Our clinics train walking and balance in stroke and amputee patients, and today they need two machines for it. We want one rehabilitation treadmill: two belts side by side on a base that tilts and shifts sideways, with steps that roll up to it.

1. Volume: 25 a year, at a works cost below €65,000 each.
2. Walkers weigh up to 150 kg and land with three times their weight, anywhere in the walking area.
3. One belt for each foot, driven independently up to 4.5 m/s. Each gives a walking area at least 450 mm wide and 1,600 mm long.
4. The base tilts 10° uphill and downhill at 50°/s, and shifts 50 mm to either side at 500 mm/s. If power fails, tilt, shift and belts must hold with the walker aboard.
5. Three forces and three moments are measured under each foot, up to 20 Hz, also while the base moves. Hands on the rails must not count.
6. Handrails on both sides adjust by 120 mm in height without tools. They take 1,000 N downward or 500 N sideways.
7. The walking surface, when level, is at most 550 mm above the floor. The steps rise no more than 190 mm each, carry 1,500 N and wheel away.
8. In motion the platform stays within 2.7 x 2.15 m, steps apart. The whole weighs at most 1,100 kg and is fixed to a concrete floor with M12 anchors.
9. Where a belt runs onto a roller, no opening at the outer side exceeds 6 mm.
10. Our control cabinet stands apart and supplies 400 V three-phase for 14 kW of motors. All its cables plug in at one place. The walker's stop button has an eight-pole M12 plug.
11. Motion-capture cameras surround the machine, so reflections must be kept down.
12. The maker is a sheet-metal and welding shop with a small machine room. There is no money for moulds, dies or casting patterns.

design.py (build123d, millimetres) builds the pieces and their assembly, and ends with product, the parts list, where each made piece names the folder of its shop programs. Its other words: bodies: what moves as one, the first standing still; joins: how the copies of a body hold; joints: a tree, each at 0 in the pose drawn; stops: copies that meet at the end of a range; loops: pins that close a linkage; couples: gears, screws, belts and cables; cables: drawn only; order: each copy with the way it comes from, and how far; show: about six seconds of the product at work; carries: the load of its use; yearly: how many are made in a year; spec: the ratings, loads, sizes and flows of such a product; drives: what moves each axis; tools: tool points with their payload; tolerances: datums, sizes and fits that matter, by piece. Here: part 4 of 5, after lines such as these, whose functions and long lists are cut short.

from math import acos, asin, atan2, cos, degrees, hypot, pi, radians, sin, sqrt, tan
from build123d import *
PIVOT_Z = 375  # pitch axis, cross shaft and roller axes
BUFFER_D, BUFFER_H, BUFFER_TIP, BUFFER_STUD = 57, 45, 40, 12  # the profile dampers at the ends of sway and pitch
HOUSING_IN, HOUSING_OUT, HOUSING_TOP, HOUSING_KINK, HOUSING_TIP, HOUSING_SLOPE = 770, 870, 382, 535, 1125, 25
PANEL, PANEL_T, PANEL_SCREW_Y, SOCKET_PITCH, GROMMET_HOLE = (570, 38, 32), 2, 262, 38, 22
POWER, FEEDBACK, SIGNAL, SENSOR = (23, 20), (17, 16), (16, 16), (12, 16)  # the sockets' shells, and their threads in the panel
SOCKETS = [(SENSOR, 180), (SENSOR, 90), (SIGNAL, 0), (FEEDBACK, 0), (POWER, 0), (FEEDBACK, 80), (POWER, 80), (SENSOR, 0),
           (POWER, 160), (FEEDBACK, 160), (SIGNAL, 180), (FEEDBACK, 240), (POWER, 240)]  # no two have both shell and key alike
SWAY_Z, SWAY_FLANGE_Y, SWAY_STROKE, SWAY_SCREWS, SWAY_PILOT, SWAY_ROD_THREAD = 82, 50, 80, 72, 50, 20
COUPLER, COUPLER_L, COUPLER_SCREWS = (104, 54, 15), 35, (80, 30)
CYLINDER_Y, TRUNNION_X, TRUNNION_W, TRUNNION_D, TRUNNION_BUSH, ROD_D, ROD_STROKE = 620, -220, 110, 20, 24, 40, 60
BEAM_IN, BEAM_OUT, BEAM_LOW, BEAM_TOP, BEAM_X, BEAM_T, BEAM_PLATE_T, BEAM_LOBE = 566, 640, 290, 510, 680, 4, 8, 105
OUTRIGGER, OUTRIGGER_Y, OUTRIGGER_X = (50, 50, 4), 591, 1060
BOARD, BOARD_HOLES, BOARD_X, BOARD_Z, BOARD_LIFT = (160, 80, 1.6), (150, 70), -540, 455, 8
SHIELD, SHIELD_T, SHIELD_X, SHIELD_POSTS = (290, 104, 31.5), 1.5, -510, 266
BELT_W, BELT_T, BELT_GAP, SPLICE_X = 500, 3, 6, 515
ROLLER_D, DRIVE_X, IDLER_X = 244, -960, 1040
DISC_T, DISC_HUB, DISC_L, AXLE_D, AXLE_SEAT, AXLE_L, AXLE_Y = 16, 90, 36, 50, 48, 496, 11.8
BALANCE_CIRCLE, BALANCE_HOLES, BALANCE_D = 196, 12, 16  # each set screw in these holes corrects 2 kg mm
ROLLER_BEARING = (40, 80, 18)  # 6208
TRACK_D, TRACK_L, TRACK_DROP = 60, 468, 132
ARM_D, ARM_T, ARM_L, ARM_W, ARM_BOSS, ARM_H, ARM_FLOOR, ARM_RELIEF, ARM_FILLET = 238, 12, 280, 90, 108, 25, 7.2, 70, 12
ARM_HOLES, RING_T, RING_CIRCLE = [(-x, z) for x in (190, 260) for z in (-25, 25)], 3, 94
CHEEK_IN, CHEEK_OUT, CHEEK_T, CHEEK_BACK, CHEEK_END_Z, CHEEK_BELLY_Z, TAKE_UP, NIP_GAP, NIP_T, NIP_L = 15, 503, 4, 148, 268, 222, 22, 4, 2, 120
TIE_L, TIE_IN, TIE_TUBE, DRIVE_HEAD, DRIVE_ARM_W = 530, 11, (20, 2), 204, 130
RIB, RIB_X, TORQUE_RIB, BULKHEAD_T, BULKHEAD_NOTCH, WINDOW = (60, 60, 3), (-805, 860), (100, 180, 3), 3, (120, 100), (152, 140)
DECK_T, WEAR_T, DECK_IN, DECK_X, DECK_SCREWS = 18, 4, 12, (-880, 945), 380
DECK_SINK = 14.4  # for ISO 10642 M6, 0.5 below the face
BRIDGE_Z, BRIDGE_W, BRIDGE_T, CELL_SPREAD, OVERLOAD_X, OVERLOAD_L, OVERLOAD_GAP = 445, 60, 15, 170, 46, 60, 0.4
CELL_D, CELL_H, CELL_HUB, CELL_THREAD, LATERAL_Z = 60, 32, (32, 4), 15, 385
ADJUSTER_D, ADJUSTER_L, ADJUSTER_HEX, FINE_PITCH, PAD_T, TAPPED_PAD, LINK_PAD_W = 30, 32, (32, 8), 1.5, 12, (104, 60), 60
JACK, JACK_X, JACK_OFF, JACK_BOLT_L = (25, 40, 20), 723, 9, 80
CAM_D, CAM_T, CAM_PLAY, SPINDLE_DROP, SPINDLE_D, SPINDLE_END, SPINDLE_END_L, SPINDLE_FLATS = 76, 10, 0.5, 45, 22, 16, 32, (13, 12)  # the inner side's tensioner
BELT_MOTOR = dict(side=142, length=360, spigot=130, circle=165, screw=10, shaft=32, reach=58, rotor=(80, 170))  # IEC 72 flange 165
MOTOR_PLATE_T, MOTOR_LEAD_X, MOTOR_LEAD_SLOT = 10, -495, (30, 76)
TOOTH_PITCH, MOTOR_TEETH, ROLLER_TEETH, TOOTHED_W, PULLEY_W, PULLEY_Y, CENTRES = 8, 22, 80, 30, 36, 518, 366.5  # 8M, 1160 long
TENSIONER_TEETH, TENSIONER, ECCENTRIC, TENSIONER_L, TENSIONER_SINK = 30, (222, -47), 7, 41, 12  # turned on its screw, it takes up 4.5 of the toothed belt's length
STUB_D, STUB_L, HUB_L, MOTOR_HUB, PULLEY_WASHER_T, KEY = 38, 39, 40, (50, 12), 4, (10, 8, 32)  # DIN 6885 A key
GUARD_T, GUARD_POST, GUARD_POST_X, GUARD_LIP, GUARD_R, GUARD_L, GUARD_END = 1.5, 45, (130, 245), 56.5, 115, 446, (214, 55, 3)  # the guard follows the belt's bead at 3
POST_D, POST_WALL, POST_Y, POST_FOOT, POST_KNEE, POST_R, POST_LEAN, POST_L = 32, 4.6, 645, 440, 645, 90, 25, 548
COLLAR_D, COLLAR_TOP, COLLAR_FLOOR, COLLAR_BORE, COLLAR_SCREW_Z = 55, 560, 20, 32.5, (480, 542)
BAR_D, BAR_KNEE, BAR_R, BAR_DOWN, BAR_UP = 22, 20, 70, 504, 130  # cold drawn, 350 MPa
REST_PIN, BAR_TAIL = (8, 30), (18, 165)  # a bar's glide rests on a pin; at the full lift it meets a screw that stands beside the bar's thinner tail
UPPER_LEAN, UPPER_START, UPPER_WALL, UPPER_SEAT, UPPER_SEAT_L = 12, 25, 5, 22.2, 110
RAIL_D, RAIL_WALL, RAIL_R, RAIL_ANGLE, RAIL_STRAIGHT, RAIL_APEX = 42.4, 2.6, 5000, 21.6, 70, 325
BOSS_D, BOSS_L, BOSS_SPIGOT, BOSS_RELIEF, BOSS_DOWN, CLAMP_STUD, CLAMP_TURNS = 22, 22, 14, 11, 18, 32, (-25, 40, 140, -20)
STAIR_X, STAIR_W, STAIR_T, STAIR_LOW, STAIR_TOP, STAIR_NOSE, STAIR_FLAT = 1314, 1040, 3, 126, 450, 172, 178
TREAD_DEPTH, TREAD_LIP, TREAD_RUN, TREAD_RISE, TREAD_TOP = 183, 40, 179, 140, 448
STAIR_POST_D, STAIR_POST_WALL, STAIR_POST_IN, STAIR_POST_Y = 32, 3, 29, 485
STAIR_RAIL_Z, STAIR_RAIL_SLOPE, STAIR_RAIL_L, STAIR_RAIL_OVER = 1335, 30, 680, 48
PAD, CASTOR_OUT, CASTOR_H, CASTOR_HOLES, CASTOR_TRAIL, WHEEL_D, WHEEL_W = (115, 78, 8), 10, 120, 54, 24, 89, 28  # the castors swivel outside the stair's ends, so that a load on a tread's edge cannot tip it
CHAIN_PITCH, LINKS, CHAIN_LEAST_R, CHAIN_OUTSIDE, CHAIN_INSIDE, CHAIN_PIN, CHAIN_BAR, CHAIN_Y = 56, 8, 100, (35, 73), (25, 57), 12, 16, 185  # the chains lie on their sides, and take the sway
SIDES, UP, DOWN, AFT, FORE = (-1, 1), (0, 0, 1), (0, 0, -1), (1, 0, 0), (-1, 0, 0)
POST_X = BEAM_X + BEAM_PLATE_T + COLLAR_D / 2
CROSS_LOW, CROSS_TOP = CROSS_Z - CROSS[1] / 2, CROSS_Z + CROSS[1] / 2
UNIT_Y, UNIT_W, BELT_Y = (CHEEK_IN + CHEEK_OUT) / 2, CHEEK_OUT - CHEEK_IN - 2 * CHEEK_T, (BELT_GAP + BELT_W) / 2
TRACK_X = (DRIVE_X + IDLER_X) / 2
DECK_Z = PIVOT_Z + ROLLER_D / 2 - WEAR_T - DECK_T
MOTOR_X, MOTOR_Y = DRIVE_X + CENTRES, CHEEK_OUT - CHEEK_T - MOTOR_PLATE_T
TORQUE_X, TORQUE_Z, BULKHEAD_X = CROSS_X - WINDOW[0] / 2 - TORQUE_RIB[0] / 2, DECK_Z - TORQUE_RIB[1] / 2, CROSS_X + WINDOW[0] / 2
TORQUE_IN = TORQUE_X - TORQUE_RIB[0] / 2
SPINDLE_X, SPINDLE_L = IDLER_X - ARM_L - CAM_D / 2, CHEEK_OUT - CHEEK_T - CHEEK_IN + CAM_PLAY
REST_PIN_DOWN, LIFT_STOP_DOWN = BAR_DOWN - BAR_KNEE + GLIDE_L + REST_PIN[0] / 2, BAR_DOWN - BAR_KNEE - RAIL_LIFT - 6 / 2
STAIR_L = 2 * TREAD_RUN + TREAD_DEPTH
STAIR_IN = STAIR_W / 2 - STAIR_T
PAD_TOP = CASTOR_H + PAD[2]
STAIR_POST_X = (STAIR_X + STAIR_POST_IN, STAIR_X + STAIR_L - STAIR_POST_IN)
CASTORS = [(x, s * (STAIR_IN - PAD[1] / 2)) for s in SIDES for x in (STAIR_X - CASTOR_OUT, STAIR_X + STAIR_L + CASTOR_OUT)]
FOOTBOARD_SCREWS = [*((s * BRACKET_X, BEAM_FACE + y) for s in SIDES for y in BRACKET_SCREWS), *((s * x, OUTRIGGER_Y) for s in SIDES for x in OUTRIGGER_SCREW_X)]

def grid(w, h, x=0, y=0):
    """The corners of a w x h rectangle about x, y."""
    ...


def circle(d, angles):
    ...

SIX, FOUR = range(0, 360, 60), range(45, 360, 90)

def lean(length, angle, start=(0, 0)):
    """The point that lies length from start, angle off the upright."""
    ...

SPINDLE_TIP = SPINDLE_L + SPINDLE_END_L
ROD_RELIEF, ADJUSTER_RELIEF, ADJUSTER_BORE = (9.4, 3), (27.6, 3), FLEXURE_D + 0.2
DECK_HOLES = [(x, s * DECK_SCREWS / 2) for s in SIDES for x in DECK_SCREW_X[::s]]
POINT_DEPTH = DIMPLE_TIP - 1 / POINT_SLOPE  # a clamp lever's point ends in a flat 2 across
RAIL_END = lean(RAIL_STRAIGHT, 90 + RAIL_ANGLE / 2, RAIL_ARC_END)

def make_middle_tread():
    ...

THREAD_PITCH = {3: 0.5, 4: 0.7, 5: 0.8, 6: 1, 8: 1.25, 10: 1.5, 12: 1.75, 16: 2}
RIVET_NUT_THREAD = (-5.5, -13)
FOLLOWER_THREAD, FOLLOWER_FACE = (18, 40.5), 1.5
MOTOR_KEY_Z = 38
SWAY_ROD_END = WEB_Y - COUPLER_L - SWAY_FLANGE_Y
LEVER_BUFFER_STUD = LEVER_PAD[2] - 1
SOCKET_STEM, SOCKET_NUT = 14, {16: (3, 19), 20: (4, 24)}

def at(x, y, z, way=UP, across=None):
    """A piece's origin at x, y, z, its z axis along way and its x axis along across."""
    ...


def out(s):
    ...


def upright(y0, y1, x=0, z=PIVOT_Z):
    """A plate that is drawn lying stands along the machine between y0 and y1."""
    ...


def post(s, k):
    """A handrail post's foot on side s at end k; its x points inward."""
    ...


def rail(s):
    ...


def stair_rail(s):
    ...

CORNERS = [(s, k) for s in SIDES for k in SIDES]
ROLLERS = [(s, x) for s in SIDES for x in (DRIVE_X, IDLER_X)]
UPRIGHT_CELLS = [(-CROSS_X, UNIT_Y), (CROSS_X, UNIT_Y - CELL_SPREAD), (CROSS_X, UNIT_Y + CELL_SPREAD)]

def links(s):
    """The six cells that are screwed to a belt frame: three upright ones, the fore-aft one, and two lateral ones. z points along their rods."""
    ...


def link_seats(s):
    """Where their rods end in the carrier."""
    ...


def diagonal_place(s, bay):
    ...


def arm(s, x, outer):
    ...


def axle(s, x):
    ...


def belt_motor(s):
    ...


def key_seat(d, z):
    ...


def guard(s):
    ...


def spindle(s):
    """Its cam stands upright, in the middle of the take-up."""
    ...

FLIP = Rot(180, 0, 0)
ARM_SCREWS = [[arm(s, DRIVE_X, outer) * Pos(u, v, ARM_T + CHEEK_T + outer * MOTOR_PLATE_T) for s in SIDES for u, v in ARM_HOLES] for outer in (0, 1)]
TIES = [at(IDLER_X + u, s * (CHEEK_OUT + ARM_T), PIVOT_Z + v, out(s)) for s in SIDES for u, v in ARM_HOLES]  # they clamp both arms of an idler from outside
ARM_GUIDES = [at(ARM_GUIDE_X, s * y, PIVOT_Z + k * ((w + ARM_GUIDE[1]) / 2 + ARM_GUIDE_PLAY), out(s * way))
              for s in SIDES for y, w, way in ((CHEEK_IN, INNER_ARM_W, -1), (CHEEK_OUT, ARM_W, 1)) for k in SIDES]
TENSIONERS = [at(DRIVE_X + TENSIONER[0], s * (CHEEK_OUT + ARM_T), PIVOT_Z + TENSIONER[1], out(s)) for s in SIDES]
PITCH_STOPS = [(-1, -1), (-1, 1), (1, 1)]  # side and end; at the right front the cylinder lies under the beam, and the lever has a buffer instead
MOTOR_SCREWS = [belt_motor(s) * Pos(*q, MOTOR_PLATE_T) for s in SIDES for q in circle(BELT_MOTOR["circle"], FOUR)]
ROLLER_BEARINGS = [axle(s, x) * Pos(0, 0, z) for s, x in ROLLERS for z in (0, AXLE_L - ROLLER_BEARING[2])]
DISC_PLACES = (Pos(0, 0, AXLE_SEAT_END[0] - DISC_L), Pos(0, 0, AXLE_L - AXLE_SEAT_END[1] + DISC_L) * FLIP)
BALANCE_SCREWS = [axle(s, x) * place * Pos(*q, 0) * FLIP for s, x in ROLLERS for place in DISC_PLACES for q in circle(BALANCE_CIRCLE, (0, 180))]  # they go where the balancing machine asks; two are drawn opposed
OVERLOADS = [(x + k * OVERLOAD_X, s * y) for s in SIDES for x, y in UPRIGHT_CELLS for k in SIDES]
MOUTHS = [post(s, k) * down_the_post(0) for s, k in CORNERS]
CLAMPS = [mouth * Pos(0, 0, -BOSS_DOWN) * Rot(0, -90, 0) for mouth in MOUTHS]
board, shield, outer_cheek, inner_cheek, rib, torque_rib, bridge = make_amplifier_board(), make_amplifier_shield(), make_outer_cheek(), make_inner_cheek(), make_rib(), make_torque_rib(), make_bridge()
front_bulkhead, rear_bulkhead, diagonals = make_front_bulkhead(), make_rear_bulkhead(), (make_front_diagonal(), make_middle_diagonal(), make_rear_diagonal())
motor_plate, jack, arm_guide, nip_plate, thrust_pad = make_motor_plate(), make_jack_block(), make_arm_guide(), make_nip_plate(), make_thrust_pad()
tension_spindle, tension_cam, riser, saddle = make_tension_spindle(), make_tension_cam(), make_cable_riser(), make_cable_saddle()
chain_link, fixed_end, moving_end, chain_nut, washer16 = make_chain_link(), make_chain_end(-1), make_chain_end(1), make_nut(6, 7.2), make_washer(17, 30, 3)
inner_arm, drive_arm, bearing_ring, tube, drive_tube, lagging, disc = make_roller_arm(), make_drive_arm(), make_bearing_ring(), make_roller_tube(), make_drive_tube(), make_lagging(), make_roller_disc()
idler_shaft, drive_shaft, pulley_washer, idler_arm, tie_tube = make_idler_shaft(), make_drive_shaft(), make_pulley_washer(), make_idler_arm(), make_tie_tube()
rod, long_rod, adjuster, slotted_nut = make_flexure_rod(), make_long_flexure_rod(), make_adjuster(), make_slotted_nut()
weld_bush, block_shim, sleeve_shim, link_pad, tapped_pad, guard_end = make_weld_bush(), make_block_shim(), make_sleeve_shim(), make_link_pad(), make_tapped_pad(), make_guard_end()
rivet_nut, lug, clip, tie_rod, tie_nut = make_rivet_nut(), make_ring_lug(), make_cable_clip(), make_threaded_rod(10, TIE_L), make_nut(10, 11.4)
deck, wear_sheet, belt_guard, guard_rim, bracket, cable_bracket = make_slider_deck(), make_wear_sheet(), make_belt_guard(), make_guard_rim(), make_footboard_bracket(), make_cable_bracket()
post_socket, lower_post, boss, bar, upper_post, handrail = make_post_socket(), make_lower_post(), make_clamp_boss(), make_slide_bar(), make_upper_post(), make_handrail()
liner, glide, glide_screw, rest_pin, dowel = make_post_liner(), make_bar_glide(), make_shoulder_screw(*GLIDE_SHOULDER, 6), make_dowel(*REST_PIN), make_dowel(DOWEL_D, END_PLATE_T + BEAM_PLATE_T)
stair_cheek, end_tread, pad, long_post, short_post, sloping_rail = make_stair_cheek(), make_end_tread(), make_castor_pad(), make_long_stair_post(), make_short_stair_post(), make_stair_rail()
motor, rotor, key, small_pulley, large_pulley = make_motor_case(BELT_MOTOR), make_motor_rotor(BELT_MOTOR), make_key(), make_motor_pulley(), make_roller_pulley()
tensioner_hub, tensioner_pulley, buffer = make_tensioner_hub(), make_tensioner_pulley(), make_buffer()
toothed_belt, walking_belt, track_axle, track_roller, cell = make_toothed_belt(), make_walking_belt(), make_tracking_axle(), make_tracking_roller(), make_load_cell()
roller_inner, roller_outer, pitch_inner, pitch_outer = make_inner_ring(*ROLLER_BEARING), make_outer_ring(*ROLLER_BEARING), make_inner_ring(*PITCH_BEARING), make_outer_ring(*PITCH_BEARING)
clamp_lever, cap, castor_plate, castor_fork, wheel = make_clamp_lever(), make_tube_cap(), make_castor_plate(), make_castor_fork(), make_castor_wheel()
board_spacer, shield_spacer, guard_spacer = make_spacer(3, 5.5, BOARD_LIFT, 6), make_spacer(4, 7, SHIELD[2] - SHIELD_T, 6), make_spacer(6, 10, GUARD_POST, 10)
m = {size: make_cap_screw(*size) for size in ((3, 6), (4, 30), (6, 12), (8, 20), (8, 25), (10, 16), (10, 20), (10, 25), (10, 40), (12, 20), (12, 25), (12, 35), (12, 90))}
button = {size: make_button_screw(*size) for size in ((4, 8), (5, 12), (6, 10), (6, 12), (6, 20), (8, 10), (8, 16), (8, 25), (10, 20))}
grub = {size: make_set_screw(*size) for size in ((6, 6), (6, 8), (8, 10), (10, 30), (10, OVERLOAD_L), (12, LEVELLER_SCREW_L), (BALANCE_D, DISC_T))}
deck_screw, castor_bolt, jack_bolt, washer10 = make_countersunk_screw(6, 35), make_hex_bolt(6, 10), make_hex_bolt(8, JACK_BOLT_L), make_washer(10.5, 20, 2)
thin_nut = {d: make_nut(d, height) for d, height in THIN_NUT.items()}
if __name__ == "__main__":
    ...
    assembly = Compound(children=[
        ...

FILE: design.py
        *[at(x, s * y, BEAM_TOP - OUTRIGGER[2], DOWN) * m[6, 12] for s in SIDES for x, y in FOOTBOARD_SCREWS],  # Footboard screw, thread lock
        # belt frames
        *[upright(s * (CHEEK_OUT - CHEEK_T), s * CHEEK_OUT) * outer_cheek for s in SIDES],  # Outer cheek
        *[upright(s * CHEEK_IN, s * (CHEEK_IN + CHEEK_T)) * inner_cheek for s in SIDES],  # Inner cheek
        *[at(x, s * UNIT_Y, DECK_Z - RIB[1] / 2, UP, (s, 0, 0)) * rib for s in SIDES for x in RIB_X],  # Rib
        *[at(k * TORQUE_X, s * UNIT_Y, TORQUE_Z, UP, (s, 0, 0)) * torque_rib for s, k in CORNERS],  # Torque rib
        *[at(-BULKHEAD_X - BULKHEAD_T, s * UNIT_Y, TORQUE_Z, AFT) * front_bulkhead for s in SIDES],  # Front bulkhead
        *[at(BULKHEAD_X, s * UNIT_Y, TORQUE_Z, AFT) * rear_bulkhead for s in SIDES],  # Rear bulkhead
        *[Pos(x, s * y, BRIDGE_Z) * bridge for s in SIDES for x, y in UPRIGHT_CELLS],  # Bridge
        *[link * Pos(0, 0, -PAD_T) * link_pad for s in SIDES for link in links(s)[4:]],  # Link pad
        *[at(TORQUE_IN, s * UNIT_Y, TORQUE_Z, FORE, UP) * thrust_pad for s in SIDES],  # Thrust pad
        *[diagonal_place(s, 0) * diagonals[0] for s in SIDES],  # Front diagonal
        *[diagonal_place(s, 1) * diagonals[1] for s in SIDES],  # Middle diagonal
        *[diagonal_place(s, 2) * diagonals[2] for s in SIDES],  # Rear diagonal
        *[upright(s * MOTOR_Y, s * (MOTOR_Y + MOTOR_PLATE_T), MOTOR_X) * motor_plate for s in SIDES],  # Motor plate
        *[at(DRIVE_X + GUARD_L, s * (CHEEK_OUT + GUARD_END[1] / 2), PIVOT_Z, FORE, UP) * guard_end for s in SIDES],  # Guard end
        *[at(JACK_X, s * CHEEK_OUT, PIVOT_Z, out(s)) * jack for s in SIDES],  # Jack block
        *[at(IDLER_X - ARM_L - JACK_BOLT_L, s * (CHEEK_OUT + JACK_OFF), PIVOT_Z, FORE) * jack_bolt for s in SIDES],  # Tension screw, thread lock
        *[at(JACK_X - JACK[0] / 2, s * (CHEEK_OUT + JACK_OFF), PIVOT_Z, FORE) * thin_nut[8] for s in SIDES],  # Tension nut
        *[place * arm_guide for place in ARM_GUIDES],  # Arm guide
        *[spindle(s) * tension_spindle for s in SIDES],  # Tension spindle
        *[spindle(s) * Pos(0, 0, -CAM_T) * tension_cam for s in SIDES],  # Tension cam
        *[spindle(s) * Pos(0, 0, SPINDLE_L + CHEEK_T) * washer16 for s in SIDES],  # Spindle washer
        *[spindle(s) * Pos(0, 0, SPINDLE_L + CHEEK_T + 3) * thin_nut[SPINDLE_END] for s in SIDES],  # Spindle nut
        *[Pos(x, s * BELT_Y + y, DECK_Z) * rivet_nut for s in SIDES for x, y in DECK_HOLES],  # Deck rivet nut
        *[at(0, s * BELT_Y, DECK_Z + DECK_T * (s < 0), (0, 0, s)) * deck for s in SIDES],  # Slider deck
        *[Pos(0, s * BELT_Y, DECK_Z + DECK_T) * wear_sheet for s in SIDES],  # Wear sheet
        *[Pos(x, s * BELT_Y + y, DECK_Z + DECK_T + WEAR_T - (DECK_SINK - 2.24 * 6) / 2) * deck_screw for s in SIDES for x, y in DECK_HOLES],  # Deck screw
        *[upright(s * BELT_GAP / 2, s * (BELT_GAP / 2 + BELT_W)) * walking_belt for s in SIDES],  # Walking belt
        # rollers
        *[arm(s, x, 0) * inner_arm for s, x in ROLLERS],  # Roller arm
        *[arm(s, IDLER_X, 1) * idler_arm for s in SIDES],  # Idler arm
        *[upright(s * CHEEK_OUT, s * (CHEEK_OUT + NIP_T), IDLER_X) * nip_plate for s in SIDES],  # Nip plate
        *[arm(s, DRIVE_X, 1) * drive_arm for s in SIDES],  # Drive arm
        *[place * washer10 for place in ARM_SCREWS[0]],  # Arm washer
        *[place * Pos(0, 0, 2) * m[10, 16] for place in ARM_SCREWS[0]],  # Arm screw, thread lock
        *[place * m[10, 25] for place in ARM_SCREWS[1]],  # Drive arm screw, thread lock
        *[place * Pos(0, 0, -ARM_T - CHEEK_T - UNIT_W) * tie_tube for place in TIES],  # Tie tube
        *[place * Pos(0, 0, TIE_L - TIE_IN - CHEEK_OUT + CHEEK_IN - ARM_T) * tie_rod for place in TIES],  # Tie rod, thread lock
        *[place * washer10 for place in TIES],  # Tie washer
        *[place * Pos(0, 0, 2) * tie_nut for place in TIES],  # Tie nut
        *[place * roller_inner for place in ROLLER_BEARINGS],  # Roller bearing inner ring
        *[place * roller_outer for place in ROLLER_BEARINGS],  # Roller bearing outer ring
        *[arm(s, x, 1) * Pos(0, 0, ARM_FLOOR + ROLLER_BEARING[2]) * bearing_ring for s, x in ROLLERS],  # Bearing clamp ring
        *[arm(s, x, 1) * Pos(*q, ARM_FLOOR + ROLLER_BEARING[2] + RING_T) * button[5, 12] for s, x in ROLLERS for q in circle(RING_CIRCLE, FOUR)],  # Ring screw, thread lock
        *[axle(s, IDLER_X) * tube for s in SIDES],  # Roller tube
        *[axle(s, DRIVE_X) * drive_tube for s in SIDES],  # Drive tube
        *[axle(s, DRIVE_X) * lagging for s in SIDES],  # Lagging
        *[axle(s, x) * place * disc for s, x in ROLLERS for place in DISC_PLACES],  # Roller disc
        *[place * grub[BALANCE_D, DISC_T] for place in BALANCE_SCREWS],  # Balance screw, thread lock
        *[axle(s, DRIVE_X) * drive_shaft for s in SIDES],  # Drive shaft
        *[axle(s, IDLER_X) * idler_shaft for s in SIDES],  # Idler shaft
        *[at(TRACK_X, s * UNIT_Y, PIVOT_Z - TRACK_DROP, out(s)) * track_axle for s in SIDES],  # Tracking axle
        *[at(TRACK_X, s * UNIT_Y, PIVOT_Z - TRACK_DROP, out(s)) * track_roller for s in SIDES],  # Tracking roller
        *[at(TRACK_X, s * y, PIVOT_Z - TRACK_DROP, out(s * k)) * button[8, 16] for s in SIDES for y, k in ((CHEEK_IN, -1), (CHEEK_OUT, 1))],  # Axle screw, thread lock
        # belt drives
        *[belt_motor(s) * motor for s in SIDES],  # Belt motor
        *[belt_motor(s) * rotor for s in SIDES],  # Belt motor rotor
        *[place * washer10 for place in MOTOR_SCREWS],  # Motor washer
        *[place * Pos(0, 0, 2) * m[10, 25] for place in MOTOR_SCREWS],  # Belt motor screw, thread lock
        *[place * key for s in SIDES for place in (belt_motor(s) * key_seat(BELT_MOTOR["shaft"], MOTOR_KEY_Z), axle(s, DRIVE_X) * key_seat(STUB_D, AXLE_L + STUB_L / 2))],  # Key
        *[at(MOTOR_X, s * PULLEY_Y, PIVOT_Z, out(s)) * small_pulley for s in SIDES],  # Motor pulley
        *[at(MOTOR_X, s * (PULLEY_Y - MOTOR_HUB[1] / 2), PIVOT_Z - s * (BELT_MOTOR["shaft"] / 2 + 8), (0, 0, -s)) * grub[6, 8] for s in SIDES],  # Pulley set screw, thread lock
        *[axle(s, DRIVE_X) * Pos(0, 0, AXLE_L) * large_pulley for s in SIDES],  # Roller pulley
        *[axle(s, DRIVE_X) * Pos(0, 0, AXLE_L + HUB_L) * pulley_washer for s in SIDES],  # Pulley washer
        *[axle(s, DRIVE_X) * Pos(0, 0, AXLE_L + HUB_L + PULLEY_WASHER_T) * button[10, 20] for s in SIDES],  # Pulley screw, thread lock
        *[place * tensioner_hub for place in TENSIONERS],  # Tensioner hub
        *[place * tensioner_pulley for place in TENSIONERS],  # Tensioner pulley
        *[place * Pos(ECCENTRIC, 0, TENSIONER_L - TENSIONER_SINK) * m[10, 40] for place in TENSIONERS],  # Tensioner screw, thread lock
        *[upright(*(s * (PULLEY_Y + (PULLEY_W + k * TOOTHED_W) / 2) for k in SIDES), DRIVE_X) * toothed_belt for s in SIDES],  # Toothed belt
        *[at(DRIVE_X + x, s * (CHEEK_OUT + ARM_T), PIVOT_Z, out(s)) * guard_spacer for s in SIDES for x in GUARD_POST_X],  # Guard spacer
        *[guard(s) * belt_guard for s in SIDES],  # Belt guard
        *[guard(s) * guard_rim for s in SIDES],  # Guard rim
        *[guard(s) * Pos(x, 0, 0) * FLIP * button[6, 12] for s in SIDES for x in GUARD_POST_X],  # Guard screw, thread lock
        # force measurement
        *[link * cell for s in SIDES for link in links(s)],  # Load cell
        *[link * FLIP * Pos(0, 0, BRIDGE_T if n < 3 else PAD_T) * m[12, 25] for s in SIDES for n, link in enumerate(links(s))],  # Cell screw, thread lock
        *[link * Pos(0, 0, CELL_H) * rod for s in SIDES for link in links(s)[:3]],  # Flexure rod
        *[link * Pos(0, 0, CELL_H) * long_rod for s in SIDES for link in links(s)[3:]],  # Long flexure rod
        *[seat * adjuster for s in SIDES for seat in link_seats(s)],  # Adjuster
        *[seat * Pos(0, 0, PAD_T) * slotted_nut for s in SIDES for seat in link_seats(s)],  # Adjuster nut
        *[seat * Pos(0, 0, ADJUSTER_L) * thin_nut[12] for s in SIDES for seat in link_seats(s)],  # Flexure nut, thread lock
        *[Pos(x, y, CROSS_TOP + OVERLOAD_GAP + OVERLOAD_L) * grub[10, OVERLOAD_L] for x, y in OVERLOADS],  # Overload screw
        *[Pos(x, y, BRIDGE_Z + BRIDGE_T) * thin_nut[10] for x, y in OVERLOADS],  # Overload nut
        # handrails
        *[post(s, k) * lower_post for s, k in CORNERS],  # Lower post
        *[at(k * POST_X, s * (POST_Y + POST_D / 2 + 10), z, out(s)) * grub[8, 10] for s, k in CORNERS for z in COLLAR_SCREW_Z],  # Post set screw, thread lock
        *[place * Pos(0, 0, POST_D / 2) * boss for place in CLAMPS],  # Clamp boss

        *[place * Pos(0, 0, BAR_D / 2 - POINT_DEPTH + CLAMP_STUD) * Rot(0, 0, turn) * clamp_lever for place, turn in zip(CLAMPS, CLAMP_TURNS)],  # Clamp lever
        *[mouth * liner for mouth in MOUTHS],  # Post liner
        *[mouth * at(0, -REST_PIN[1] / 2, -REST_PIN_DOWN, out(1)) * rest_pin for mouth in MOUTHS],  # Rest pin
        *[mouth * at(0, (POST_D - 1) / 2, -LIFT_STOP_DOWN, out(1)) * grub[6, 6] for mouth in MOUTHS],  # Lift stop screw, thread lock
        *[mouth * Pos(0, 0, BAR_KNEE) * bar for mouth in MOUTHS],  # Slide bar
        *[mouth * Pos(0, 0, BAR_KNEE - BAR_DOWN) * glide for mouth in MOUTHS],  # Bar glide
        *[mouth * Pos(0, 0, BAR_KNEE - BAR_DOWN) * FLIP * glide_screw for mouth in MOUTHS],  # Glide screw, thread lock
        *[rail(s) * at(k * POST_X, 0, UPPER_START - RAIL_APEX, (-k, 0, 0), UP) * upper_post for s, k in CORNERS],  # Upper post
        *[rail(s) * handrail for s in SIDES],  # Handrail
        *[rail(s) * Pos(k * RAIL_END[0], 0, RAIL_END[1]) * Rot(0, k * (90 + RAIL_ANGLE / 2), 0) * cap for s, k in CORNERS],  # Handrail cap
        # stair
        *[upright(s * STAIR_IN, s * STAIR_W / 2, STAIR_X, STAIR_LOW) * stair_cheek for s in SIDES],  # Stair cheek
        *[at(STAIR_X + TREAD_DEPTH / 2 + n * TREAD_RUN, 0, TREAD_TOP - n * TREAD_RISE, DOWN, out(1 - n)) * end_tread for n in (0, 2)],  # End tread
        at(STAIR_X + TREAD_DEPTH / 2 + TREAD_RUN, 0, TREAD_TOP - TREAD_RISE, DOWN, out(1)) * make_middle_tread(),  # Middle tread-1
        *[Pos(x, y, CASTOR_H) * Rot(0, 0, 180 * (x > STAIR_X + STAIR_L / 2)) * pad for x, y in CASTORS],  # Castor pad
        *[at(STAIR_POST_X[0], s * STAIR_POST_Y, PAD_TOP, FORE, UP) * long_post for s in SIDES],  # Long stair post
        *[at(STAIR_POST_X[1], s * STAIR_POST_Y, PAD_TOP, FORE, UP) * short_post for s in SIDES],  # Short stair post
        *[stair_rail(s) * sloping_rail for s in SIDES],  # Stair rail
        *[stair_rail(s) * place * cap for s in SIDES for place in (FLIP, Pos(0, 0, STAIR_RAIL_L))],  # Stair rail cap
        *[Pos(x, y, CASTOR_H) * castor_plate for x, y in CASTORS],  # Castor plate
        *[Pos(x, y, CASTOR_H) * castor_fork for x, y in CASTORS],  # Castor fork
        *[at(x + CASTOR_TRAIL, y, WHEEL_D / 2, out(1)) * wheel for x, y in CASTORS],  # Castor wheel
        *[at(*q, CASTOR_H - 3, DOWN) * castor_bolt for x, y in CASTORS for q in grid(CASTOR_HOLES, CASTOR_HOLES, x, y)],  # Castor bolt, thread lock
    ])


# ---------------------------------------------------------------- the product

BLACK, ZINC, BRIGHT = "#232325 paint", "zinc steel", "aluminium"
STEEL, STRONG, SHEET, ALU = "mild steel S235", "structural steel S355", "steel DC01", "aluminium 6061-T6"


def made(material, finish, *names):
    return {n: {"folder": n.lower().replace(" ", "_"), "material": material, "finish": finish} for n in names}


def bought(what, *names, **more):
    return {n: {"bought": what, **more} for n in names}


def thread(d, start, end, male=False, pitch=None):
    return {"male": male, "d": d, "pitch": pitch or THREAD_PITCH[d], "from": list(start), "to": list(end)}


def spacer_threads(d, length, stud):
    return [thread(d, (0, 0, 0), (0, 0, -stud), True), thread(d, (0, 0, length), (0, 0, length - min(length - 1.5, 2.5 * d)))]


def unit(what, *parts):
    """The parts of one bought unit: name, finish, grams and, if it has any, threads."""
    return {n: {"bought": what, "finish": finish, "grams": grams, **({"threads": threads[0]} if threads else {})} for n, finish, grams, *threads in parts}


def panel_socket(name, what, kind):
    return unit(what, (name + " socket", "chrome", 3 * kind[0], [thread(kind[1], (0, 0, 0), (0, 0, -SOCKET_STEM), True, FINE_PITCH)]))


SOCKET_KINDS = {  # in the panel's order, from the left
    "Pitch switch": "M12 panel socket, 5 poles, coding B", "Stop circuit": "M12 panel socket, 8 poles, coding A", "Left amplifier": "M16 panel socket, 12 poles",
    "Left feedback": "M17 signal panel socket, 12 poles, coding 1", "Left power": "M23 power panel socket, 8 poles, 630 V 30 A, coding 1",
    "Sway feedback": "M17 signal panel socket, 12 poles, coding 2", "Sway power": "M23 power panel socket, 8 poles, 630 V 30 A, coding 2", "Sway switch": "M12 panel socket, 5 poles, coding A",
    "Right power": "M23 power panel socket, 8 poles, 630 V 30 A, coding 3", "Right feedback": "M17 signal panel socket, 12 poles, coding 3", "Right amplifier": "M16 panel socket, 14 poles",
    "Pitch feedback": "M17 signal panel socket, 12 poles, coding 4", "Pitch power": "M23 power panel socket, 8 poles, 630 V 30 A, coding 4"}
PIECES = {
    **made(SHEET, BLACK, "Right cover", "Left cover", "Belt guard", "Guard rim", "Amplifier shield", "Connector panel", "Nip plate", "Chain tray"), **made(SHEET, ZINC, "Block shim", "Sleeve shim"),
    **made(STEEL, BLACK, "Front member", "Rear member", "Mid member", "Wide end plate", "Narrow end plate", "Brace", "Side wall", "Column", "Column plate", "Cover rail", "Levelling block",
           "Sway bracket", "Switch plate", "Weld bush", "Lever pad", "Link pad", "Thrust pad", "Tapped pad", "Guard end", "Beam channel", "Beam plate", "Beam end", "Buffer foot", "Post socket", "Cross tube plate",
           "Rib", "Torque rib", "Front bulkhead", "Rear bulkhead", "Front diagonal", "Middle diagonal", "Rear diagonal", "Motor plate", "Jack block", "Arm guide", "Clamp boss", "Cable bracket",
           "Cable riser", "Cable saddle", "Stair cheek", "Castor pad", "Stair rail"),
    **made(STRONG, BLACK, "Stop stool", "Stop plate", "Reaction seat", "Reaction plate", "Long carriage tube", "Short carriage tube", "Pitch lever", "Lever foot", "Outrigger", "Footboard bracket",
           "Cross tube", "Outer cheek", "Inner cheek", "Bridge", "Lower post", "Upper post", "Handrail", "Trunnion cheek", "Carriage arm", "Carriage web", "Carriage gusset",
           "End tread", "Middle tread", "Long stair post", "Short stair post"),
    **made(STRONG, ZINC, "Tie tube", "Tension spindle", "Tension cam"),
    **made(STEEL, ZINC, "Bearing clamp ring", "Pulley washer"), **made(STEEL, "blackened steel", "Bushing retainer"),
    **made(ALU, BLACK, "End block", "Footboard", "Pitch bearing housing"),
    **made(ALU, "black aluminium", "Roller arm", "Idler arm", "Drive arm"),  # anodised, with their bearing seats masked
    **made(ALU, BRIGHT, "Roller tube", "Drive tube", "Roller disc"),
    **made("steel C45", "blackened steel", "Sleeve", "Drive shaft", "Idler shaft", "Adjuster"),
    **made("alloy steel 42CrMo4", "blackened steel", "Lever pin", "Flexure rod", "Long flexure rod"),
    **made("hardened shaft steel", "steel", "Cross shaft"),
    **made("stainless steel 304", "blackened steel", "Slide bar"), **made("acetal (POM)", "black plastic", "Post liner", "Bar glide"),
    **made("plywood", "black paint", "Slider deck"), **made("phenolic laminate", "dark brown plastic", "Wear sheet"),
    **made("FR4", "green", "Amplifier board"), **made(STRONG, BLACK, "Trunnion gusset"),
    **unit("servo motor 4.5 kW 400 V, 28.6 N m at 1500 rpm, 72 N m peak, with 10 N m holding brake and encoder",  # the brake holds 290 N at the belt, against 255 N for 150 kg on the full slope
           ("Belt motor", "black paint", 22000, [thread(10, (*q, 0), (*q, -14)) for q in circle(BELT_MOTOR["circle"], FOUR)]), ("Belt motor rotor", "steel", 7000)),
    **unit("electric cylinder 3.5 kN, 9 kN peak, 160 stroke, 500 mm/s, ball screw 32x10, IP65, greased for life, 2 kW 400 V servo with holding brake and absolute encoder",  # its 10 N m brake holds 6 kN at the rod
           ("Sway cylinder", "dark grey paint", 17500, [thread(10, (*q, 0), (*q, -20)) for q in grid(SWAY_SCREWS, SWAY_SCREWS)]),
           ("Sway cylinder rod", "chrome", 2500, [thread(SWAY_ROD_THREAD, (0, 0, SWAY_ROD_END), (0, 0, SWAY_ROD_END + SWAY_ROD_THREAD), True, FINE_PITCH)])),
    **unit("self-aligning rod coupler M20x1.5 with flange, 12 kN",
           ("Rod coupler, thread lock", ZINC, 800, [thread(SWAY_ROD_THREAD, (0, 0, COUPLER_L), (0, 0, COUPLER_L - SWAY_ROD_THREAD - 3), False, FINE_PITCH), *(thread(8, (*q, 0), (*q, COUPLER[2])) for q in grid(*COUPLER_SCREWS))])),
    **unit("electric cylinder 10.5 kN, 19 kN peak, 120 stroke, 250 mm/s, ball screw 40x10, IP65, greased for life, with rod end, 3 kW 400 V servo with holding brake and absolute encoder",  # its 16 N m brake acts through 2:1 and holds 20 kN at the rod
           ("Pitch cylinder", "dark grey paint", 25000, [thread(16, (0, s * TRUNNION_W / 2, 0), (0, s * (TRUNNION_W / 2 - 24), 0)) for s in SIDES]), ("Pitch cylinder rod", "chrome", 3940), ("Rod end ball", "chrome", 60)),
    **bought("flat guide rail 35x35, 200 long, hardened and ground, counterbored for M12", "Reaction rail", finish="steel", material="hardened shaft steel", grams=1700),
    **unit("cam follower NUKRE 52, sealed, with eccentric collar",
           ("Cam follower stud", "steel", 220, [thread(20, *((0, 0, z) for z in FOLLOWER_THREAD), True, FINE_PITCH)]), ("Cam follower ring", "steel", 250)),
    **unit("self-aligning plain linear bearing 60x90x125, PTFE lined, with wipers", ("Linear bushing", "aluminium", 1150)),
    **unit("ball bearing 61922-2RS 110x150x20", ("Pitch bearing inner ring", "steel", 350), ("Pitch bearing outer ring", "steel", 550)),
    **unit("ball bearing 6208-2RS 40x80x18", ("Roller bearing inner ring", "steel", 130), ("Roller bearing outer ring", "steel", 240)),
    **unit("conveyor roller 60x468 on ball bearings, axle 20 tapped M8",
           ("Tracking axle", "steel", 1200, [thread(8, (0, 0, s * UNIT_W / 2), (0, 0, s * (UNIT_W / 2 - 15))) for s in SIDES]), ("Tracking roller", ZINC, 2100)),
    **unit("swivel castor 89 with side brake, plate 70x70, for 170 kg", ("Castor plate", ZINC, 200), ("Castor fork", ZINC, 300), ("Castor wheel", "black plastic", 180)),
    **unit("toothed pulley 8M, 22 teeth, for a belt 30 wide, flanged, bore 32 with keyway",
           ("Motor pulley", "blackened steel", 520, [thread(6, (0, MOTOR_HUB[0] / 2, -MOTOR_HUB[1] / 2), (0, BELT_MOTOR["shaft"] / 2, -MOTOR_HUB[1] / 2))])),
    **unit("toothed pulley 8M, 80 teeth, for a belt 30 wide, bore 38 with keyway", ("Roller pulley", "blackened steel", 4100)),
    **unit("eccentric tensioner with toothed pulley 8M, 30 teeth, on sealed ball bearings", ("Tensioner hub", ZINC, 350), ("Tensioner pulley", "aluminium", 400)),
    **bought("toothed belt 8M, 8 mm pitch, 1160 long, 30 wide, carbon cord", "Toothed belt", finish="black rubber", material="rubber", grams=170),
    # The belts lie round the cross shaft, so each is spliced in place. At 0.4 % stretch a strand pulls 1.7 kN, and the lagging passes the drive's peak.
    **bought("treadmill belt 500x3, two plies of polyester fabric under PVC, with two guide beads, prepared for a splice to 4750 inside", "Walking belt", finish="#262628 rubber", material="fabric", grams=8400),
    **bought("rubber lagging strip, 2 thick", "Lagging", finish="black rubber", material="rubber", grams=850),
    **bought("parallel key DIN 6885 A 10x8x32", "Key", finish="steel", grams=19),
    **unit("load cell 10 kN, tension and compression, 350 ohm bridge, M12", ("Load cell", "stainless steel", 500, [thread(12, (0, 0, 0), (0, 0, CELL_THREAD)), thread(12, (0, 0, CELL_H), (0, 0, CELL_H - CELL_THREAD))])),
    **unit("slotted locknut KM6, M30x1.5", ("Adjuster nut", "blackened steel", 45, [thread(ADJUSTER_D, (0, 0, 0), (0, 0, 7), False, FINE_PITCH)])),
    **unit("inductive limit switch 24 V, 8 mm range, normally closed", ("Limit switch", "yellow plastic", 70)),
    **{n: piece for (name, what), (kind, _) in zip(SOCKET_KINDS.items(), SOCKETS) for n, piece in panel_socket(name, what, kind).items()},
    **panel_socket("Stop button", "M12 panel socket, 8 poles, coding A, female", SENSOR),
    **{n: piece for name, d, grams in (("Power", POWER[1], 6), ("Signal", SIGNAL[1], 3))
       for n, piece in unit(f"connector locknut M{d}x1.5", (name + " socket nut", "chrome", grams, [thread(d, (0, 0, 0), (0, 0, SOCKET_NUT[d][0]), False, FINE_PITCH)])).items()},
    **bought("profile damper 57x45, 21 stroke, 170 J, with M10 stud", "Sway buffer", "Pitch buffer", finish="black plastic", material="TPE", grams=70, threads=[thread(10, (0, 0, 0), (0, 0, -BUFFER_STUD), True)]),
    **bought("polyurethane buffer 50x30, 90 Shore A, with M10 stud", "Lever buffer", finish="black rubber", material="TPU", grams=90, threads=[thread(10, (0, 0, 0), (0, 0, -LEVER_BUFFER_STUD), True)]),
    **bought("grommet 16 for a 22 hole in 3 mm", "Floor grommet", finish="black rubber", material="rubber", grams=2),
    **bought("grommet 16 for a 22 hole in 4 mm", "Beam grommet", finish="black rubber", material="rubber", grams=2),
    **bought("grommet 16 for a 22 hole in 8 mm", "Plate grommet", finish="black rubber", material="rubber", grams=3),
    **bought("flanged bronze bush 20x24x12", "Trunnion bush", finish="bronze", material="phosphor bronze", grams=25),
    **unit("shoulder screw 20x16, M16", ("Trunnion screw, thread lock", "blackened steel", 140, [thread(16, (0, 0, 0), (0, 0, -20), True)])),
    **unit("shoulder screw ISO 7379 8x10, M6", ("Glide screw, thread lock", "blackened steel", 11, [thread(6, (0, 0, 0), (0, 0, -11), True)])),
    **unit("adjustable clamping lever M10x32 with cone point", ("Clamp lever", "black plastic", 170, [thread(10, (0, 0, 0), (0, 0, 3 - CLAMP_STUD), True)])),
    **unit("energy chain 25x57 inside, pitch 56, radius 100, eight links that open, with separators and end brackets",
           ("Chain link", "black plastic", 45), ("Chain fixed end", "black plastic", 60), ("Chain moving end", "black plastic", 60)),
    **bought("rivet nut M6, steel, flush head, for 3 mm", "Panel rivet nut", "Deck rivet nut", "Chain rivet nut", finish=ZINC, material=STEEL, grams=4, set=True, threads=[thread(6, *((0, 0, z) for z in RIVET_NUT_THREAD))]),
    **bought("ring terminal M8 for 6 mm2", "Earth lug", finish="tin", material="copper", grams=4),
    **bought("P cable clip 4.5, 15 wide, for M8", "Cable clip", finish=ZINC, material=STEEL, grams=5),
    **bought("ribbed end plug for tube 42.4", "Handrail cap", "Stair rail cap", finish="black plastic", material="TPE", grams=9),
    **unit("hexagon spacer M3x8, male and female", ("Board spacer", "brass", 2, spacer_threads(3, BOARD_LIFT, 6))),
    **unit("hexagon spacer M4x30, male and female", ("Shield spacer", "brass", 9, spacer_threads(4, SHIELD[2] - SHIELD_T, 6))),
    **unit("hexagon spacer M6x30, male and female", ("Panel spacer", ZINC, 20, spacer_threads(6, PANEL[2] - PANEL_T, 12))),
    **unit("hexagon spacer M6x45, male and female", ("Guard spacer", ZINC, 28, spacer_threads(6, GUARD_POST, 10))),
    **bought("ISO4762 M3x6", "Board screw"), **bought("ISO4762 M4x30", "Switch screw"), **bought("ISO4762 M6x12", "Footboard screw, thread lock"),
    **bought("ISO4762 M8x20", "Housing screw"), **bought("ISO4762 M8x25", "Coupler screw, thread lock"), **bought("ISO4762 M10x16", "Arm screw, thread lock"),
    **bought("ISO4762 M10x20", "Frame screw, thread lock", finish="blackened steel"), **bought("ISO4762 M10x40", "Tensioner screw, thread lock"),
    **bought("ISO4762 M10x25", "Belt motor screw, thread lock", "Drive arm screw, thread lock", "Sway cylinder screw, thread lock"),
    **bought("ISO4762 M12x20", "Beam screw, thread lock", finish="blackened steel"), **bought("ISO4762 M12x25", "Cell screw, thread lock"),
    **bought("ISO4762 M12x35", "Rail screw, thread lock"), **bought("ISO4762 M12x90", "Block screw"),
    **bought("ISO7380 M4x8", "Shield screw"), **bought("ISO7380 M5x12", "Ring screw, thread lock"), **bought("ISO7380 M8x10", "Earth screw", "Clip screw"),
    **bought("ISO7380 M6x10", "Cover screw", finish="blackened steel"), **bought("ISO7380 M6x12", "Guard screw, thread lock", "Panel screw", finish="blackened steel"),
    **bought("ISO7380 M8x16", "Axle screw, thread lock"), **bought("ISO7380 M8x25", "Sleeve screw"), **bought("ISO7380 M10x20", "Pulley screw, thread lock"), **bought("ISO10642 M6x35", "Deck screw"),
    **bought("ISO4017 M8x80", "Tension screw, thread lock"), **bought("ISO4035 M8", "Tension nut"), **bought("ISO4035 M16", "Spindle nut"), **bought("ISO7089 M16", "Spindle washer"),
    **bought("ISO7380 M6x20", "Tray screw", "Chain screw, thread lock"), **bought("ISO7040 M6", "Tray nut"), **bought("ISO4026 M16x16", "Balance screw, thread lock"),
    **bought("ISO4026 M6x6", "Lift stop screw, thread lock", finish="blackened steel"), **bought("ISO4026 M6x8", "Pulley set screw, thread lock"),
    **bought("ISO4026 M8x10", "Post set screw, thread lock", finish="blackened steel"), **bought("ISO4026 M10x30", "Shaft set screw, thread lock"), **bought("ISO4026 M12x60", "Levelling screw"),
    **bought("ISO4017 M6x10", "Castor bolt, thread lock"), **bought("ISO4026 M10x60", "Overload screw"),  # a stop: it is set to its gap with a feeler gauge, and locked by its nut, before the deck goes on
    **bought("ISO4035 M10", "Overload nut"), **bought("ISO4035 M12", "Flexure nut, thread lock"), **bought("ISO4035 M20x1.5", "Follower nut, thread lock"),
    **bought("ISO7040 M10", "Tie nut"), **bought("ROD M10x530", "Tie rod, thread lock"), **bought("ISO7040 M16", "Pin nut"),
    **bought("ISO7089 M10", "Arm washer", "Motor washer", "Tie washer"), **bought("heavy washer DIN 7349 17x40x6", "Pin washer", finish=ZINC, material=STEEL, grams=48),
    **bought("ISO2338 10x20", "Beam dowel"), **bought("ISO2338 8x30", "Rest pin", finish="blackened steel"),
}
PIECES["Adjuster"]["threads"] = [thread(ADJUSTER_D, (0, 0, 0), (0, 0, ADJUSTER_L - ADJUSTER_HEX[1] - ADJUSTER_RELIEF[1]), True, FINE_PITCH)]
PIECES["Tapped pad"]["threads"] = [thread(ADJUSTER_D, (0, 0, 0), (0, 0, PAD_T), False, FINE_PITCH)]
PIECES["Tension spindle"]["threads"] = [thread(SPINDLE_END, (0, 0, SPINDLE_TIP), (0, 0, SPINDLE_L + CHEEK_T), True)]


def of(name, *numbers):
    return [f"{name}-{k}" for k in numbers]


def first(name, count):
    return of(name, *range(1, count + 1))


def side(s, name, count=1, *picked):
    """The count copies of a piece on side s, or those of them that are picked (from 1)."""
    return of(name, *(k + count * (s > 0) for k in picked or range(1, count + 1)))


def put(copies, *moves):
    """A step of assembly; the moves lead from the copies' place outward."""
    if len(moves) == 1:
        length = Vector(moves[0]).length
        return {"put": copies, "from": [round(v / length, 4) for v in moves[0]], "travel": round(length)}
    return {"put": copies, **({"path": [list(move) for move in moves]} if moves else {})}


def group(name, steps, *moves):
    """Steps that are done aside, and the step that brings their result."""
    return [{"group": name, "steps": steps}, put(["@" + name], *moves)]


def named(steps):
    return [c for step in steps for c in (named(step["steps"]) if "steps" in step else step["put"]) if c[0] != "@"]


def joined(how, ones, others):
    return [[a, b, how] for a in ones for b in others]


def paired(how, ones, others):
    return [[a, b, how] for a, b in zip(ones, others)]


dx, dy, dz = (lambda v: (v, 0, 0)), (lambda v: (0, v, 0)), (lambda v: (0, 0, v))
HAND = {-1: "left", 1: "right"}
LIFT = {s: (0, -s * sin(radians(POST_LEAN)), cos(radians(POST_LEAN))) for s in SIDES}


def slanted(s, angle, length):
    """A move up along a post on side s that leans inward by angle."""
    y, z = lean(length, angle)
    return (0, round(-s * y, 2), round(z, 2))


FLOOR_FITTINGS = ["Sway bracket-1", "Stop plate-1", "Switch plate-1", "Reaction seat-1"]
PANEL_STEPS = [put(["Connector panel-1"]), put([f"{name} socket-1" for name in SOCKET_KINDS], dx(-40)), put(first("Power socket nut", 4) + first("Signal socket nut", 9), dx(40))]
FLOOR_STEPS = [
    *group("floor frame", [put(first("Mid member", 2)), put(first("Brace", 4) + FLOOR_FITTINGS, dz(150)), put(["Front member-1"], dx(-100)), put(["Rear member-1"], dx(100)),
                           *(put(side(s, "Wide end plate", 2) + side(s, "Narrow end plate", 2), dy(s * 40)) for s in SIDES), put(["Narrow end plate-5"], dy(40)), put(first("Weld bush", 5) + ["Chain tray-1"], dz(30))]),
    put(first("Panel rivet nut", 2), dx(-30)), put(first("Earth lug", 3) + first("Cable clip", 2), dz(30)), put(first("Earth screw", 3) + first("Clip screw", 2), dz(30)),
    *(put(first("Floor grommet", 2 * len(SOCKETS))[n::2], dx(12 * k), dz(80)) for n, k in enumerate(SIDES)),
    put(first("Panel spacer", 2), dx(-40)), *group("connector panel", PANEL_STEPS, dx(-60)), put(first("Panel screw", 2), dx(-40)),
    put(["Reaction rail-1", *first("Limit switch", 2)], dz(120)), put(first("Rail screw, thread lock", 4) + first("Switch screw", 4), dz(120)),
    put(["Sway cylinder-1", "Sway cylinder rod-1"], dy(-140), dz(200)), put(first("Sway cylinder screw, thread lock", 4), dy(140), dz(200)), put(["Rod coupler, thread lock-1"], dy(40), dz(200)),
]
CARRIAGE_STEPS = [  # it is welded on a mandrel through both arms
    put(["Long carriage tube-1"]), put([*first("Carriage web", 2), "Trunnion cheek-1", "Lever pad-1"], dx(-100)), put(["Reaction plate-1"], dx(100)), put(["Short carriage tube-1"], dy(-20), dz(150)),
    *(put(side(s, "Carriage arm"), dy(s * 40)) for s in SIDES), put([*first("Carriage gusset", 3), "Trunnion gusset-1", *first("Cable riser", 2)], dz(260)),
    *(put(side(s, "Cable saddle", 4, 1, 2, 3), dy(s * 30), dx(-300)) for s in SIDES), put(first("Chain rivet nut", 4), dx(-30)),
    put(["Earth lug-4", "Cable clip-3"], dy(30), dz(260)), put(["Earth screw-4", "Clip screw-3"], dy(30), dz(260)),
    put(["Trunnion bush-1"], dy(20), dx(-100)), put(["Trunnion bush-2"], dy(-20), dx(-100)),
    put(of("Limit switch", 3, 4), dy(20), dz(260)), put(of("Switch screw", 5, 6, 7, 8), dy(40), dz(260)),
    put(["Sway buffer-1"], dy(20), dz(-80)), put(["Sway buffer-2"], dy(-20), dz(-80)), put(["Lever buffer-1"], dx(-20), dz(-120)),
    put(first("Cam follower stud", 2) + first("Cam follower ring", 2), dz(-60)), put(first("Follower nut, thread lock", 2), dz(60)),
]
SWAY_STEPS = [
    put(first("Coupler screw, thread lock", 4), dy(60), dz(420)),
    put(["Pitch cylinder-1", "Pitch cylinder rod-1", "Rod end ball-1"], dx(-200), dz(450)), put(["Trunnion screw, thread lock-1"], dy(-45), dz(420)), put(["Trunnion screw, thread lock-2"], dy(120)),
]
CHAIN_STEPS = [
    put(first("Chain fixed end", 2) + first("Chain moving end", 2), dz(200)),
    put(first("Tray screw", 4), dx(70), dz(200)), put(first("Tray nut", 4), dx(-30), dz(200)), put(first("Chain screw, thread lock", 4), dx(-70), dz(200)),
    *({"put": [c], "in_place": "opened"} for c in first("Chain link", 2 * LINKS)),  # a link's sides spring open over the next one's pins
]


def bearing(s, k):
    return side(s, "Roller bearing inner ring", 4, k) + side(s, "Roller bearing outer ring", 4, k)


def roller_shell(s, n):
    return side(s, "Drive tube" if n == 1 else "Roller tube")


def balance_screws(s, n):
    return side(s, "Balance screw, thread lock", 8, *range(4 * n - 3, 4 * n + 1))


def roller_steps(s, n):
    """The drive roller (n = 1) or the idler (n = 2) of side s. It is balanced on its journals, and then gets its bearings and arms."""
    shaft, outer_arm = (side(s, "Drive shaft"), side(s, "Drive arm")) if n == 1 else (side(s, "Idler shaft"), side(s, "Idler arm"))
    return [put(shaft), put(side(s, "Roller disc", 4, 2 * n), dy(s * 130)), put(roller_shell(s, n), dy(-s * 560)), put(side(s, "Roller disc", 4, 2 * n - 1), dy(-s * 90)),
            *[{"put": side(s, "Lagging"), "in_place": "wound"}] * (n == 1), put(balance_screws(s, n)[:2], dy(-s * 60)), put(balance_screws(s, n)[2:], dy(s * 60)),
            put(bearing(s, 2 * n - 1), dy(-s * 40)), put(side(s, "Roller arm", 2, n), dy(-s * 40)),
            *group(f"{HAND[s]} outer arm {n}", [put(outer_arm), put(bearing(s, 2 * n), dy(-s * 40)), put(side(s, "Bearing clamp ring", 2, n), dy(-s * 30)),
                                                put(side(s, "Ring screw, thread lock", 8, *range(4 * n - 3, 4 * n + 1)), dy(-s * 30))], dy(s * 90))]


def frame_members(s):
    return side(s, "Rib", 2) + side(s, "Torque rib", 2) + side(s, "Front bulkhead") + side(s, "Rear bulkhead")


def frame_diagonals(s):
    return [c for bay in ("Front", "Middle", "Rear") for c in side(s, f"{bay} diagonal")]


def unit_steps(s):
    cells, screws = (lambda *k, name=name: side(s, name, 6, *k) for name in ("Load cell", "Cell screw, thread lock"))
    return [
        *group(f"{HAND[s]} belt frame", [put(side(s, "Inner cheek")), put(frame_members(s), dy(s * 60)), put(side(s, "Link pad", 2), dy(s * 120)),
                                         put(side(s, "Bridge", 3) + side(s, "Thrust pad"), dz(200)), put(frame_diagonals(s), dz(60)), put(side(s, "Motor plate"), dy(s * 40)),
                                         put(side(s, "Outer cheek"), dy(s * 40)), put(side(s, "Arm guide", 4, 1, 2), dy(-s * 30)),
                                         put(side(s, "Arm guide", 4, 3, 4) + side(s, "Jack block") + side(s, "Guard end"), dy(s * 80))]),
        *group(f"{HAND[s]} tension spindle", [put(side(s, "Tension spindle")), put(side(s, "Tension cam"), dy(-s * 30))], dy(-s * 560)),
        put(side(s, "Spindle washer"), dy(s * 160)), put(side(s, "Spindle nut"), dy(s * 160)),
        put(side(s, "Deck rivet nut", 8), dz(30)),
        put(cells(1, 2, 3), dz(-260)), put(screws(1, 2, 3), dz(60)), put(cells(5, 6), dy(s * 140)), put(screws(5, 6), dy(-s * 460)), put(cells(4), dx(25), dy(-s * 320)), put(screws(4), dx(-60), dz(-200)),
        put(side(s, "Tracking axle") + side(s, "Tracking roller"), dz(-100)), put(side(s, "Axle screw, thread lock", 2, 1), dy(-s * 40)), put(side(s, "Axle screw, thread lock", 2, 2), dy(s * 180)),
        *group(f"{HAND[s]} drive roller", roller_steps(s, 1), dx(-300)), *group(f"{HAND[s]} idler", [*roller_steps(s, 2), put(side(s, "Nip plate"), dx(-70), dz(260))], dx(300)),
        *(put(side(s, name, 4), dy(way * s * 40), dz(-220)) for name, way in (("Arm washer", 1), ("Arm screw, thread lock", 1), ("Drive arm screw, thread lock", -1))),
        put(side(s, "Tie tube", 4, 2, 4), dz(-220)), put(side(s, "Tie tube", 4, 1, 3), dz(-220)), put(side(s, "Tie rod, thread lock", 4), dy(s * 680)),
        put(side(s, "Tie washer", 4), dy(s * 160)), put(side(s, "Tie nut", 4), dy(s * 160)),
        *group(f"{HAND[s]} tension screw", [put(side(s, "Tension screw, thread lock")), put(side(s, "Tension nut"), dx(70))], dx(-70), dy(s * 160)),
        put(side(s, "Belt motor") + side(s, "Belt motor rotor"), dy(-s * 65), dz(-260)), put(side(s, "Motor washer", 4), dy(s * 180)), put(side(s, "Belt motor screw, thread lock", 4), dy(s * 180)),
        put(side(s, "Key", 2), dx(7), dy(s * 160)), put(side(s, "Motor pulley") + side(s, "Roller pulley"), dy(s * 160)), put(side(s, "Pulley set screw, thread lock"), dz(-s * 20), dy(s * 160)),
        put(side(s, "Pulley washer"), dy(s * 120)), put(side(s, "Pulley screw, thread lock"), dy(s * 140)),
        put(side(s, "Tensioner hub") + side(s, "Tensioner pulley"), dy(s * 160)), put(side(s, "Tensioner screw, thread lock"), dy(s * 160)),
        {"put": side(s, "Toothed belt"), "in_place": "wound"},  # it is endless, and is flexed over the pulleys with the tensioner slack
    ]


def link_steps(s, n, *moves, rod_way=None):
    """A box spanner tightens the rod on cell n; then its adjuster is set and locked, and the rod is clamped to it."""
    rod = side(s, "Flexure rod", 3, n) if n < 4 else side(s, "Long flexure rod", 3, n - 3)
    aside = [put(side(s, "Adjuster", 6, n)), put(side(s, "Adjuster nut", 6, n), tuple(Vector(moves[0]).normalized() * -30))]
    return [put(rod, *(rod_way or moves)), *group(f"{HAND[s]} adjuster {n}", aside, *moves), put(side(s, "Flexure nut, thread lock", 6, n), *moves)]


def deck_steps(s):
    """The overload screws are set and locked from above, once the carrier is bolted up and the unit stands on all six rods."""
    return [put(side(s, "Overload screw", 6), dz(120)), put(side(s, "Overload nut", 6), dz(60)),
            put(side(s, "Slider deck"), dz(60)), put(side(s, "Wear sheet"), dz(60)), put(side(s, "Deck screw", 8), dz(60)), {"put": side(s, "Walking belt"), "in_place": "wound"}]


def guard_steps(s):
    """These go on last, and come off the finished machine in the same way."""
    return [put(side(s, "Guard spacer", 2), dy(s * 420)), *group(f"{HAND[s]} guard", [put(side(s, "Belt guard")), put(side(s, "Guard rim"), dx(-120))], dx(-680)), put(side(s, "Guard screw, thread lock", 2), dy(s * 420))]


def on_side(s, name):
    """The pieces of the pitch stops on side s."""
    return of(name, *(n for n, stop in enumerate(PITCH_STOPS, 1) if stop[0] == s))


def beam_steps(s):
    return [
        *group(f"{HAND[s]} beam weldment", [put(side(s, "Beam channel")), *[put(["Lever foot-1"], dz(-60)), put(first("Pitch lever", 2), dz(-60))] * (s > 0), put(side(s, "Beam plate"), dy(s * 40)),
                                            *(put(side(s, name, 2, n), dx(k * 90)) for name in ("Beam end", "Outrigger") for n, k in ((1, -1), (2, 1))), put(side(s, "Post socket", 2), dy(s * 90)),
                                            put(side(s, "Footboard bracket", 2) + side(s, "Tapped pad", 6, 5, 6), dy(s * 90)), put(side(s, "Cable bracket") + on_side(s, "Buffer foot"), dz(-60)),
                                            put(side(s, "Cable saddle", 4, 4), dy(-s * 60))]),
        put(side(s, "Beam grommet"), dy(-s * 30)), put(side(s, "Plate grommet"), dy(s * 30)), put(side(s, "Pitch bearing housing"), dy(s * 60)), put(side(s, "Housing screw", 6), dy(s * 60)),
        put(side(s, "Pitch bearing inner ring") + side(s, "Pitch bearing outer ring"), dy(s * 60)), put(on_side(s, "Pitch buffer"), dz(-60)),
        *([put(["Earth lug-5", "Cable clip-4"], dy(-60)), put(["Earth screw-5", "Clip screw-4"], dy(-60)), put(["Stop button socket-1"], dx(-40)), put(["Signal socket nut-10"], dx(20), dy(-60))] if s < 0 else []),
        *(put(side(s, name, count), dy(s * 60)) for name, count in (("Board spacer", 4), ("Amplifier board", 1), ("Board screw", 4), ("Shield spacer", 2), ("Amplifier shield", 1), ("Shield screw", 2))),
    ]


DECK_STEPS = [
    put(first("Cross tube", 2)), *(put(side(s, "Cross tube plate", 2), dy(s * 40)) for s in SIDES), put(of("Tapped pad", 1, 2, 3, 7, 8, 9), dz(-30)), put(of("Tapped pad", 4, 10), dx(30)),
    *(step for s in SIDES for step in group(f"{HAND[s]} belt unit", unit_steps(s), dy(s * 700))),
    *(step for s in SIDES for n in (1, 2, 3) for step in link_steps(s, n, dz(-220))), *(step for s in SIDES for step in link_steps(s, 4, dx(90), dz(-220), rod_way=(dx(245), dy(s * 160), dz(220)))),
    *(step for s in SIDES for step in (*group(f"{HAND[s]} side beam", beam_steps(s), dy(s * 120)), put(side(s, "Beam screw, thread lock", 8) + side(s, "Beam dowel", 4), dy(s * 80)),
                                       *link_steps(s, 5, dy(s * 280)), *link_steps(s, 6, dy(s * 280)))),
    *(step for s in SIDES for step in deck_steps(s)),
]


def sleeve_steps(s):
    return [put(side(s, "Sleeve shim"), dy(s * 100)), *(put(side(s, name), dy(s * 220)) for name in ("Sleeve", "Linear bushing", "Bushing retainer")), put(side(s, "Sleeve screw", 6), dy(s * 120))]


def housing_steps(s):
    """Cover rails and screws are counted from the left of one who faces that side."""
    frame = [put(side(s, "Side wall")), put(side(s, "Column plate", 2, 1), dy(s * 120)), put(side(s, "Column"), dy(s * 120)), put(side(s, "Column plate", 2, 2) + side(s, "Cover rail", 4), dy(s * 120)),
             put(side(s, "Levelling block", 2), dy(s * 120)), put(on_side(s, "Stop stool"), dy(-s * 60))]
    return [*group(f"{HAND[s]} side frame", [*group(f"{HAND[s]} side weldment", frame), put(side(s, "Levelling screw", 2), dz(60), dy(s * 120))], dy(s * 300)),
            put(side(s, "Frame screw, thread lock", 8) + of("Frame screw, thread lock", 17, 18) * (s > 0), dy(s * 120)),
            put(side(s, "Block shim"), dy(s * 120)), put(side(s, "End block"), dy(s * 120)), put(side(s, "Block screw", 4) + side(s, "Shaft set screw, thread lock"), dz(300)),
            put(side(s, "Right cover"), dy(s * 130)), put(side(s, "Left cover"), dy(s * 130)), put(side(s, "Cover screw", 8, 1, 2, 5, 6), dz(220)),
            *(put(side(s, "Cover screw", 8, *ks), (round(way * s * lean(30, HOUSING_SLOPE)[0], 2), 0, round(lean(30, HOUSING_SLOPE)[1], 2)), dy(s * 120)) for ks, way in (((3, 4), 1), ((7, 8), -1)))]


def post_steps(s):
    outward = lambda length: slanted(s, POST_LEAN - 90, length)
    return [put(side(s, "Footboard"), dz(80)), put(side(s, "Footboard screw, thread lock", len(FOOTBOARD_SCREWS)), dz(-70), dy(s * 330)),
            *(step for n in (1, 2) for step in group(f"{HAND[s]} post {n}", [put(side(s, "Lower post", 2, n)), put(side(s, "Clamp boss", 2, n), outward(300)), put(side(s, "Rest pin", 2, n), dx(60))], dz(800))),
            put(side(s, "Post set screw, thread lock", 4), dy(s * 280))]


def rail_steps(s):
    return [put(side(s, "Handrail")), put(side(s, "Upper post", 2), slanted(s, UPPER_LEAN, -150)), put(side(s, "Slide bar", 2), slanted(s, UPPER_LEAN, -150)),
            *(put(side(s, name, 2), slanted(s, POST_LEAN, -far)) for name, far in (("Post liner", 520), ("Bar glide", 40), ("Glide screw, thread lock", 40))),
            *(put(side(s, "Handrail cap", 2, n), (k * round(lean(30, 90 + RAIL_ANGLE / 2)[0], 2), *slanted(s, UPPER_LEAN, lean(30, 90 + RAIL_ANGLE / 2)[1])[1:])) for n, k in ((1, -1), (2, 1)))]


CASTOR_PARTS = ("Castor plate", "Castor fork", "Castor wheel")
STAIR_STEPS = [
    *group("stair weldment", [put(["Stair cheek-1"]), put(["End tread-1", "Middle tread-1", "End tread-2"], dy(60)), put(["Stair cheek-2"], dy(40)), put(first("Castor pad", 4), dz(-40)),
                              put(first("Long stair post", 2) + first("Short stair post", 2), dz(400)), put(first("Stair rail", 2), dz(400))]),
    *(put(of("Stair rail cap", n, n + 2), (round(lean(k * 60, 90 + STAIR_RAIL_SLOPE)[0], 2), 0, round(lean(k * 60, 90 + STAIR_RAIL_SLOPE)[1], 2))) for n, k in ((1, -1), (2, 1))),
    put([c for name in CASTOR_PARTS for c in first(name, 4)], dz(-140)),
    *(put(of("Castor bolt, thread lock", *(n + j for n in range(0, 16, 4) for j in pair)), dz(-15), dx(k * 60)) for pair, k in (((1, 2), -1), ((3, 4), 1))),
]
UNDER_DECK = (dz(90), dx(1300))
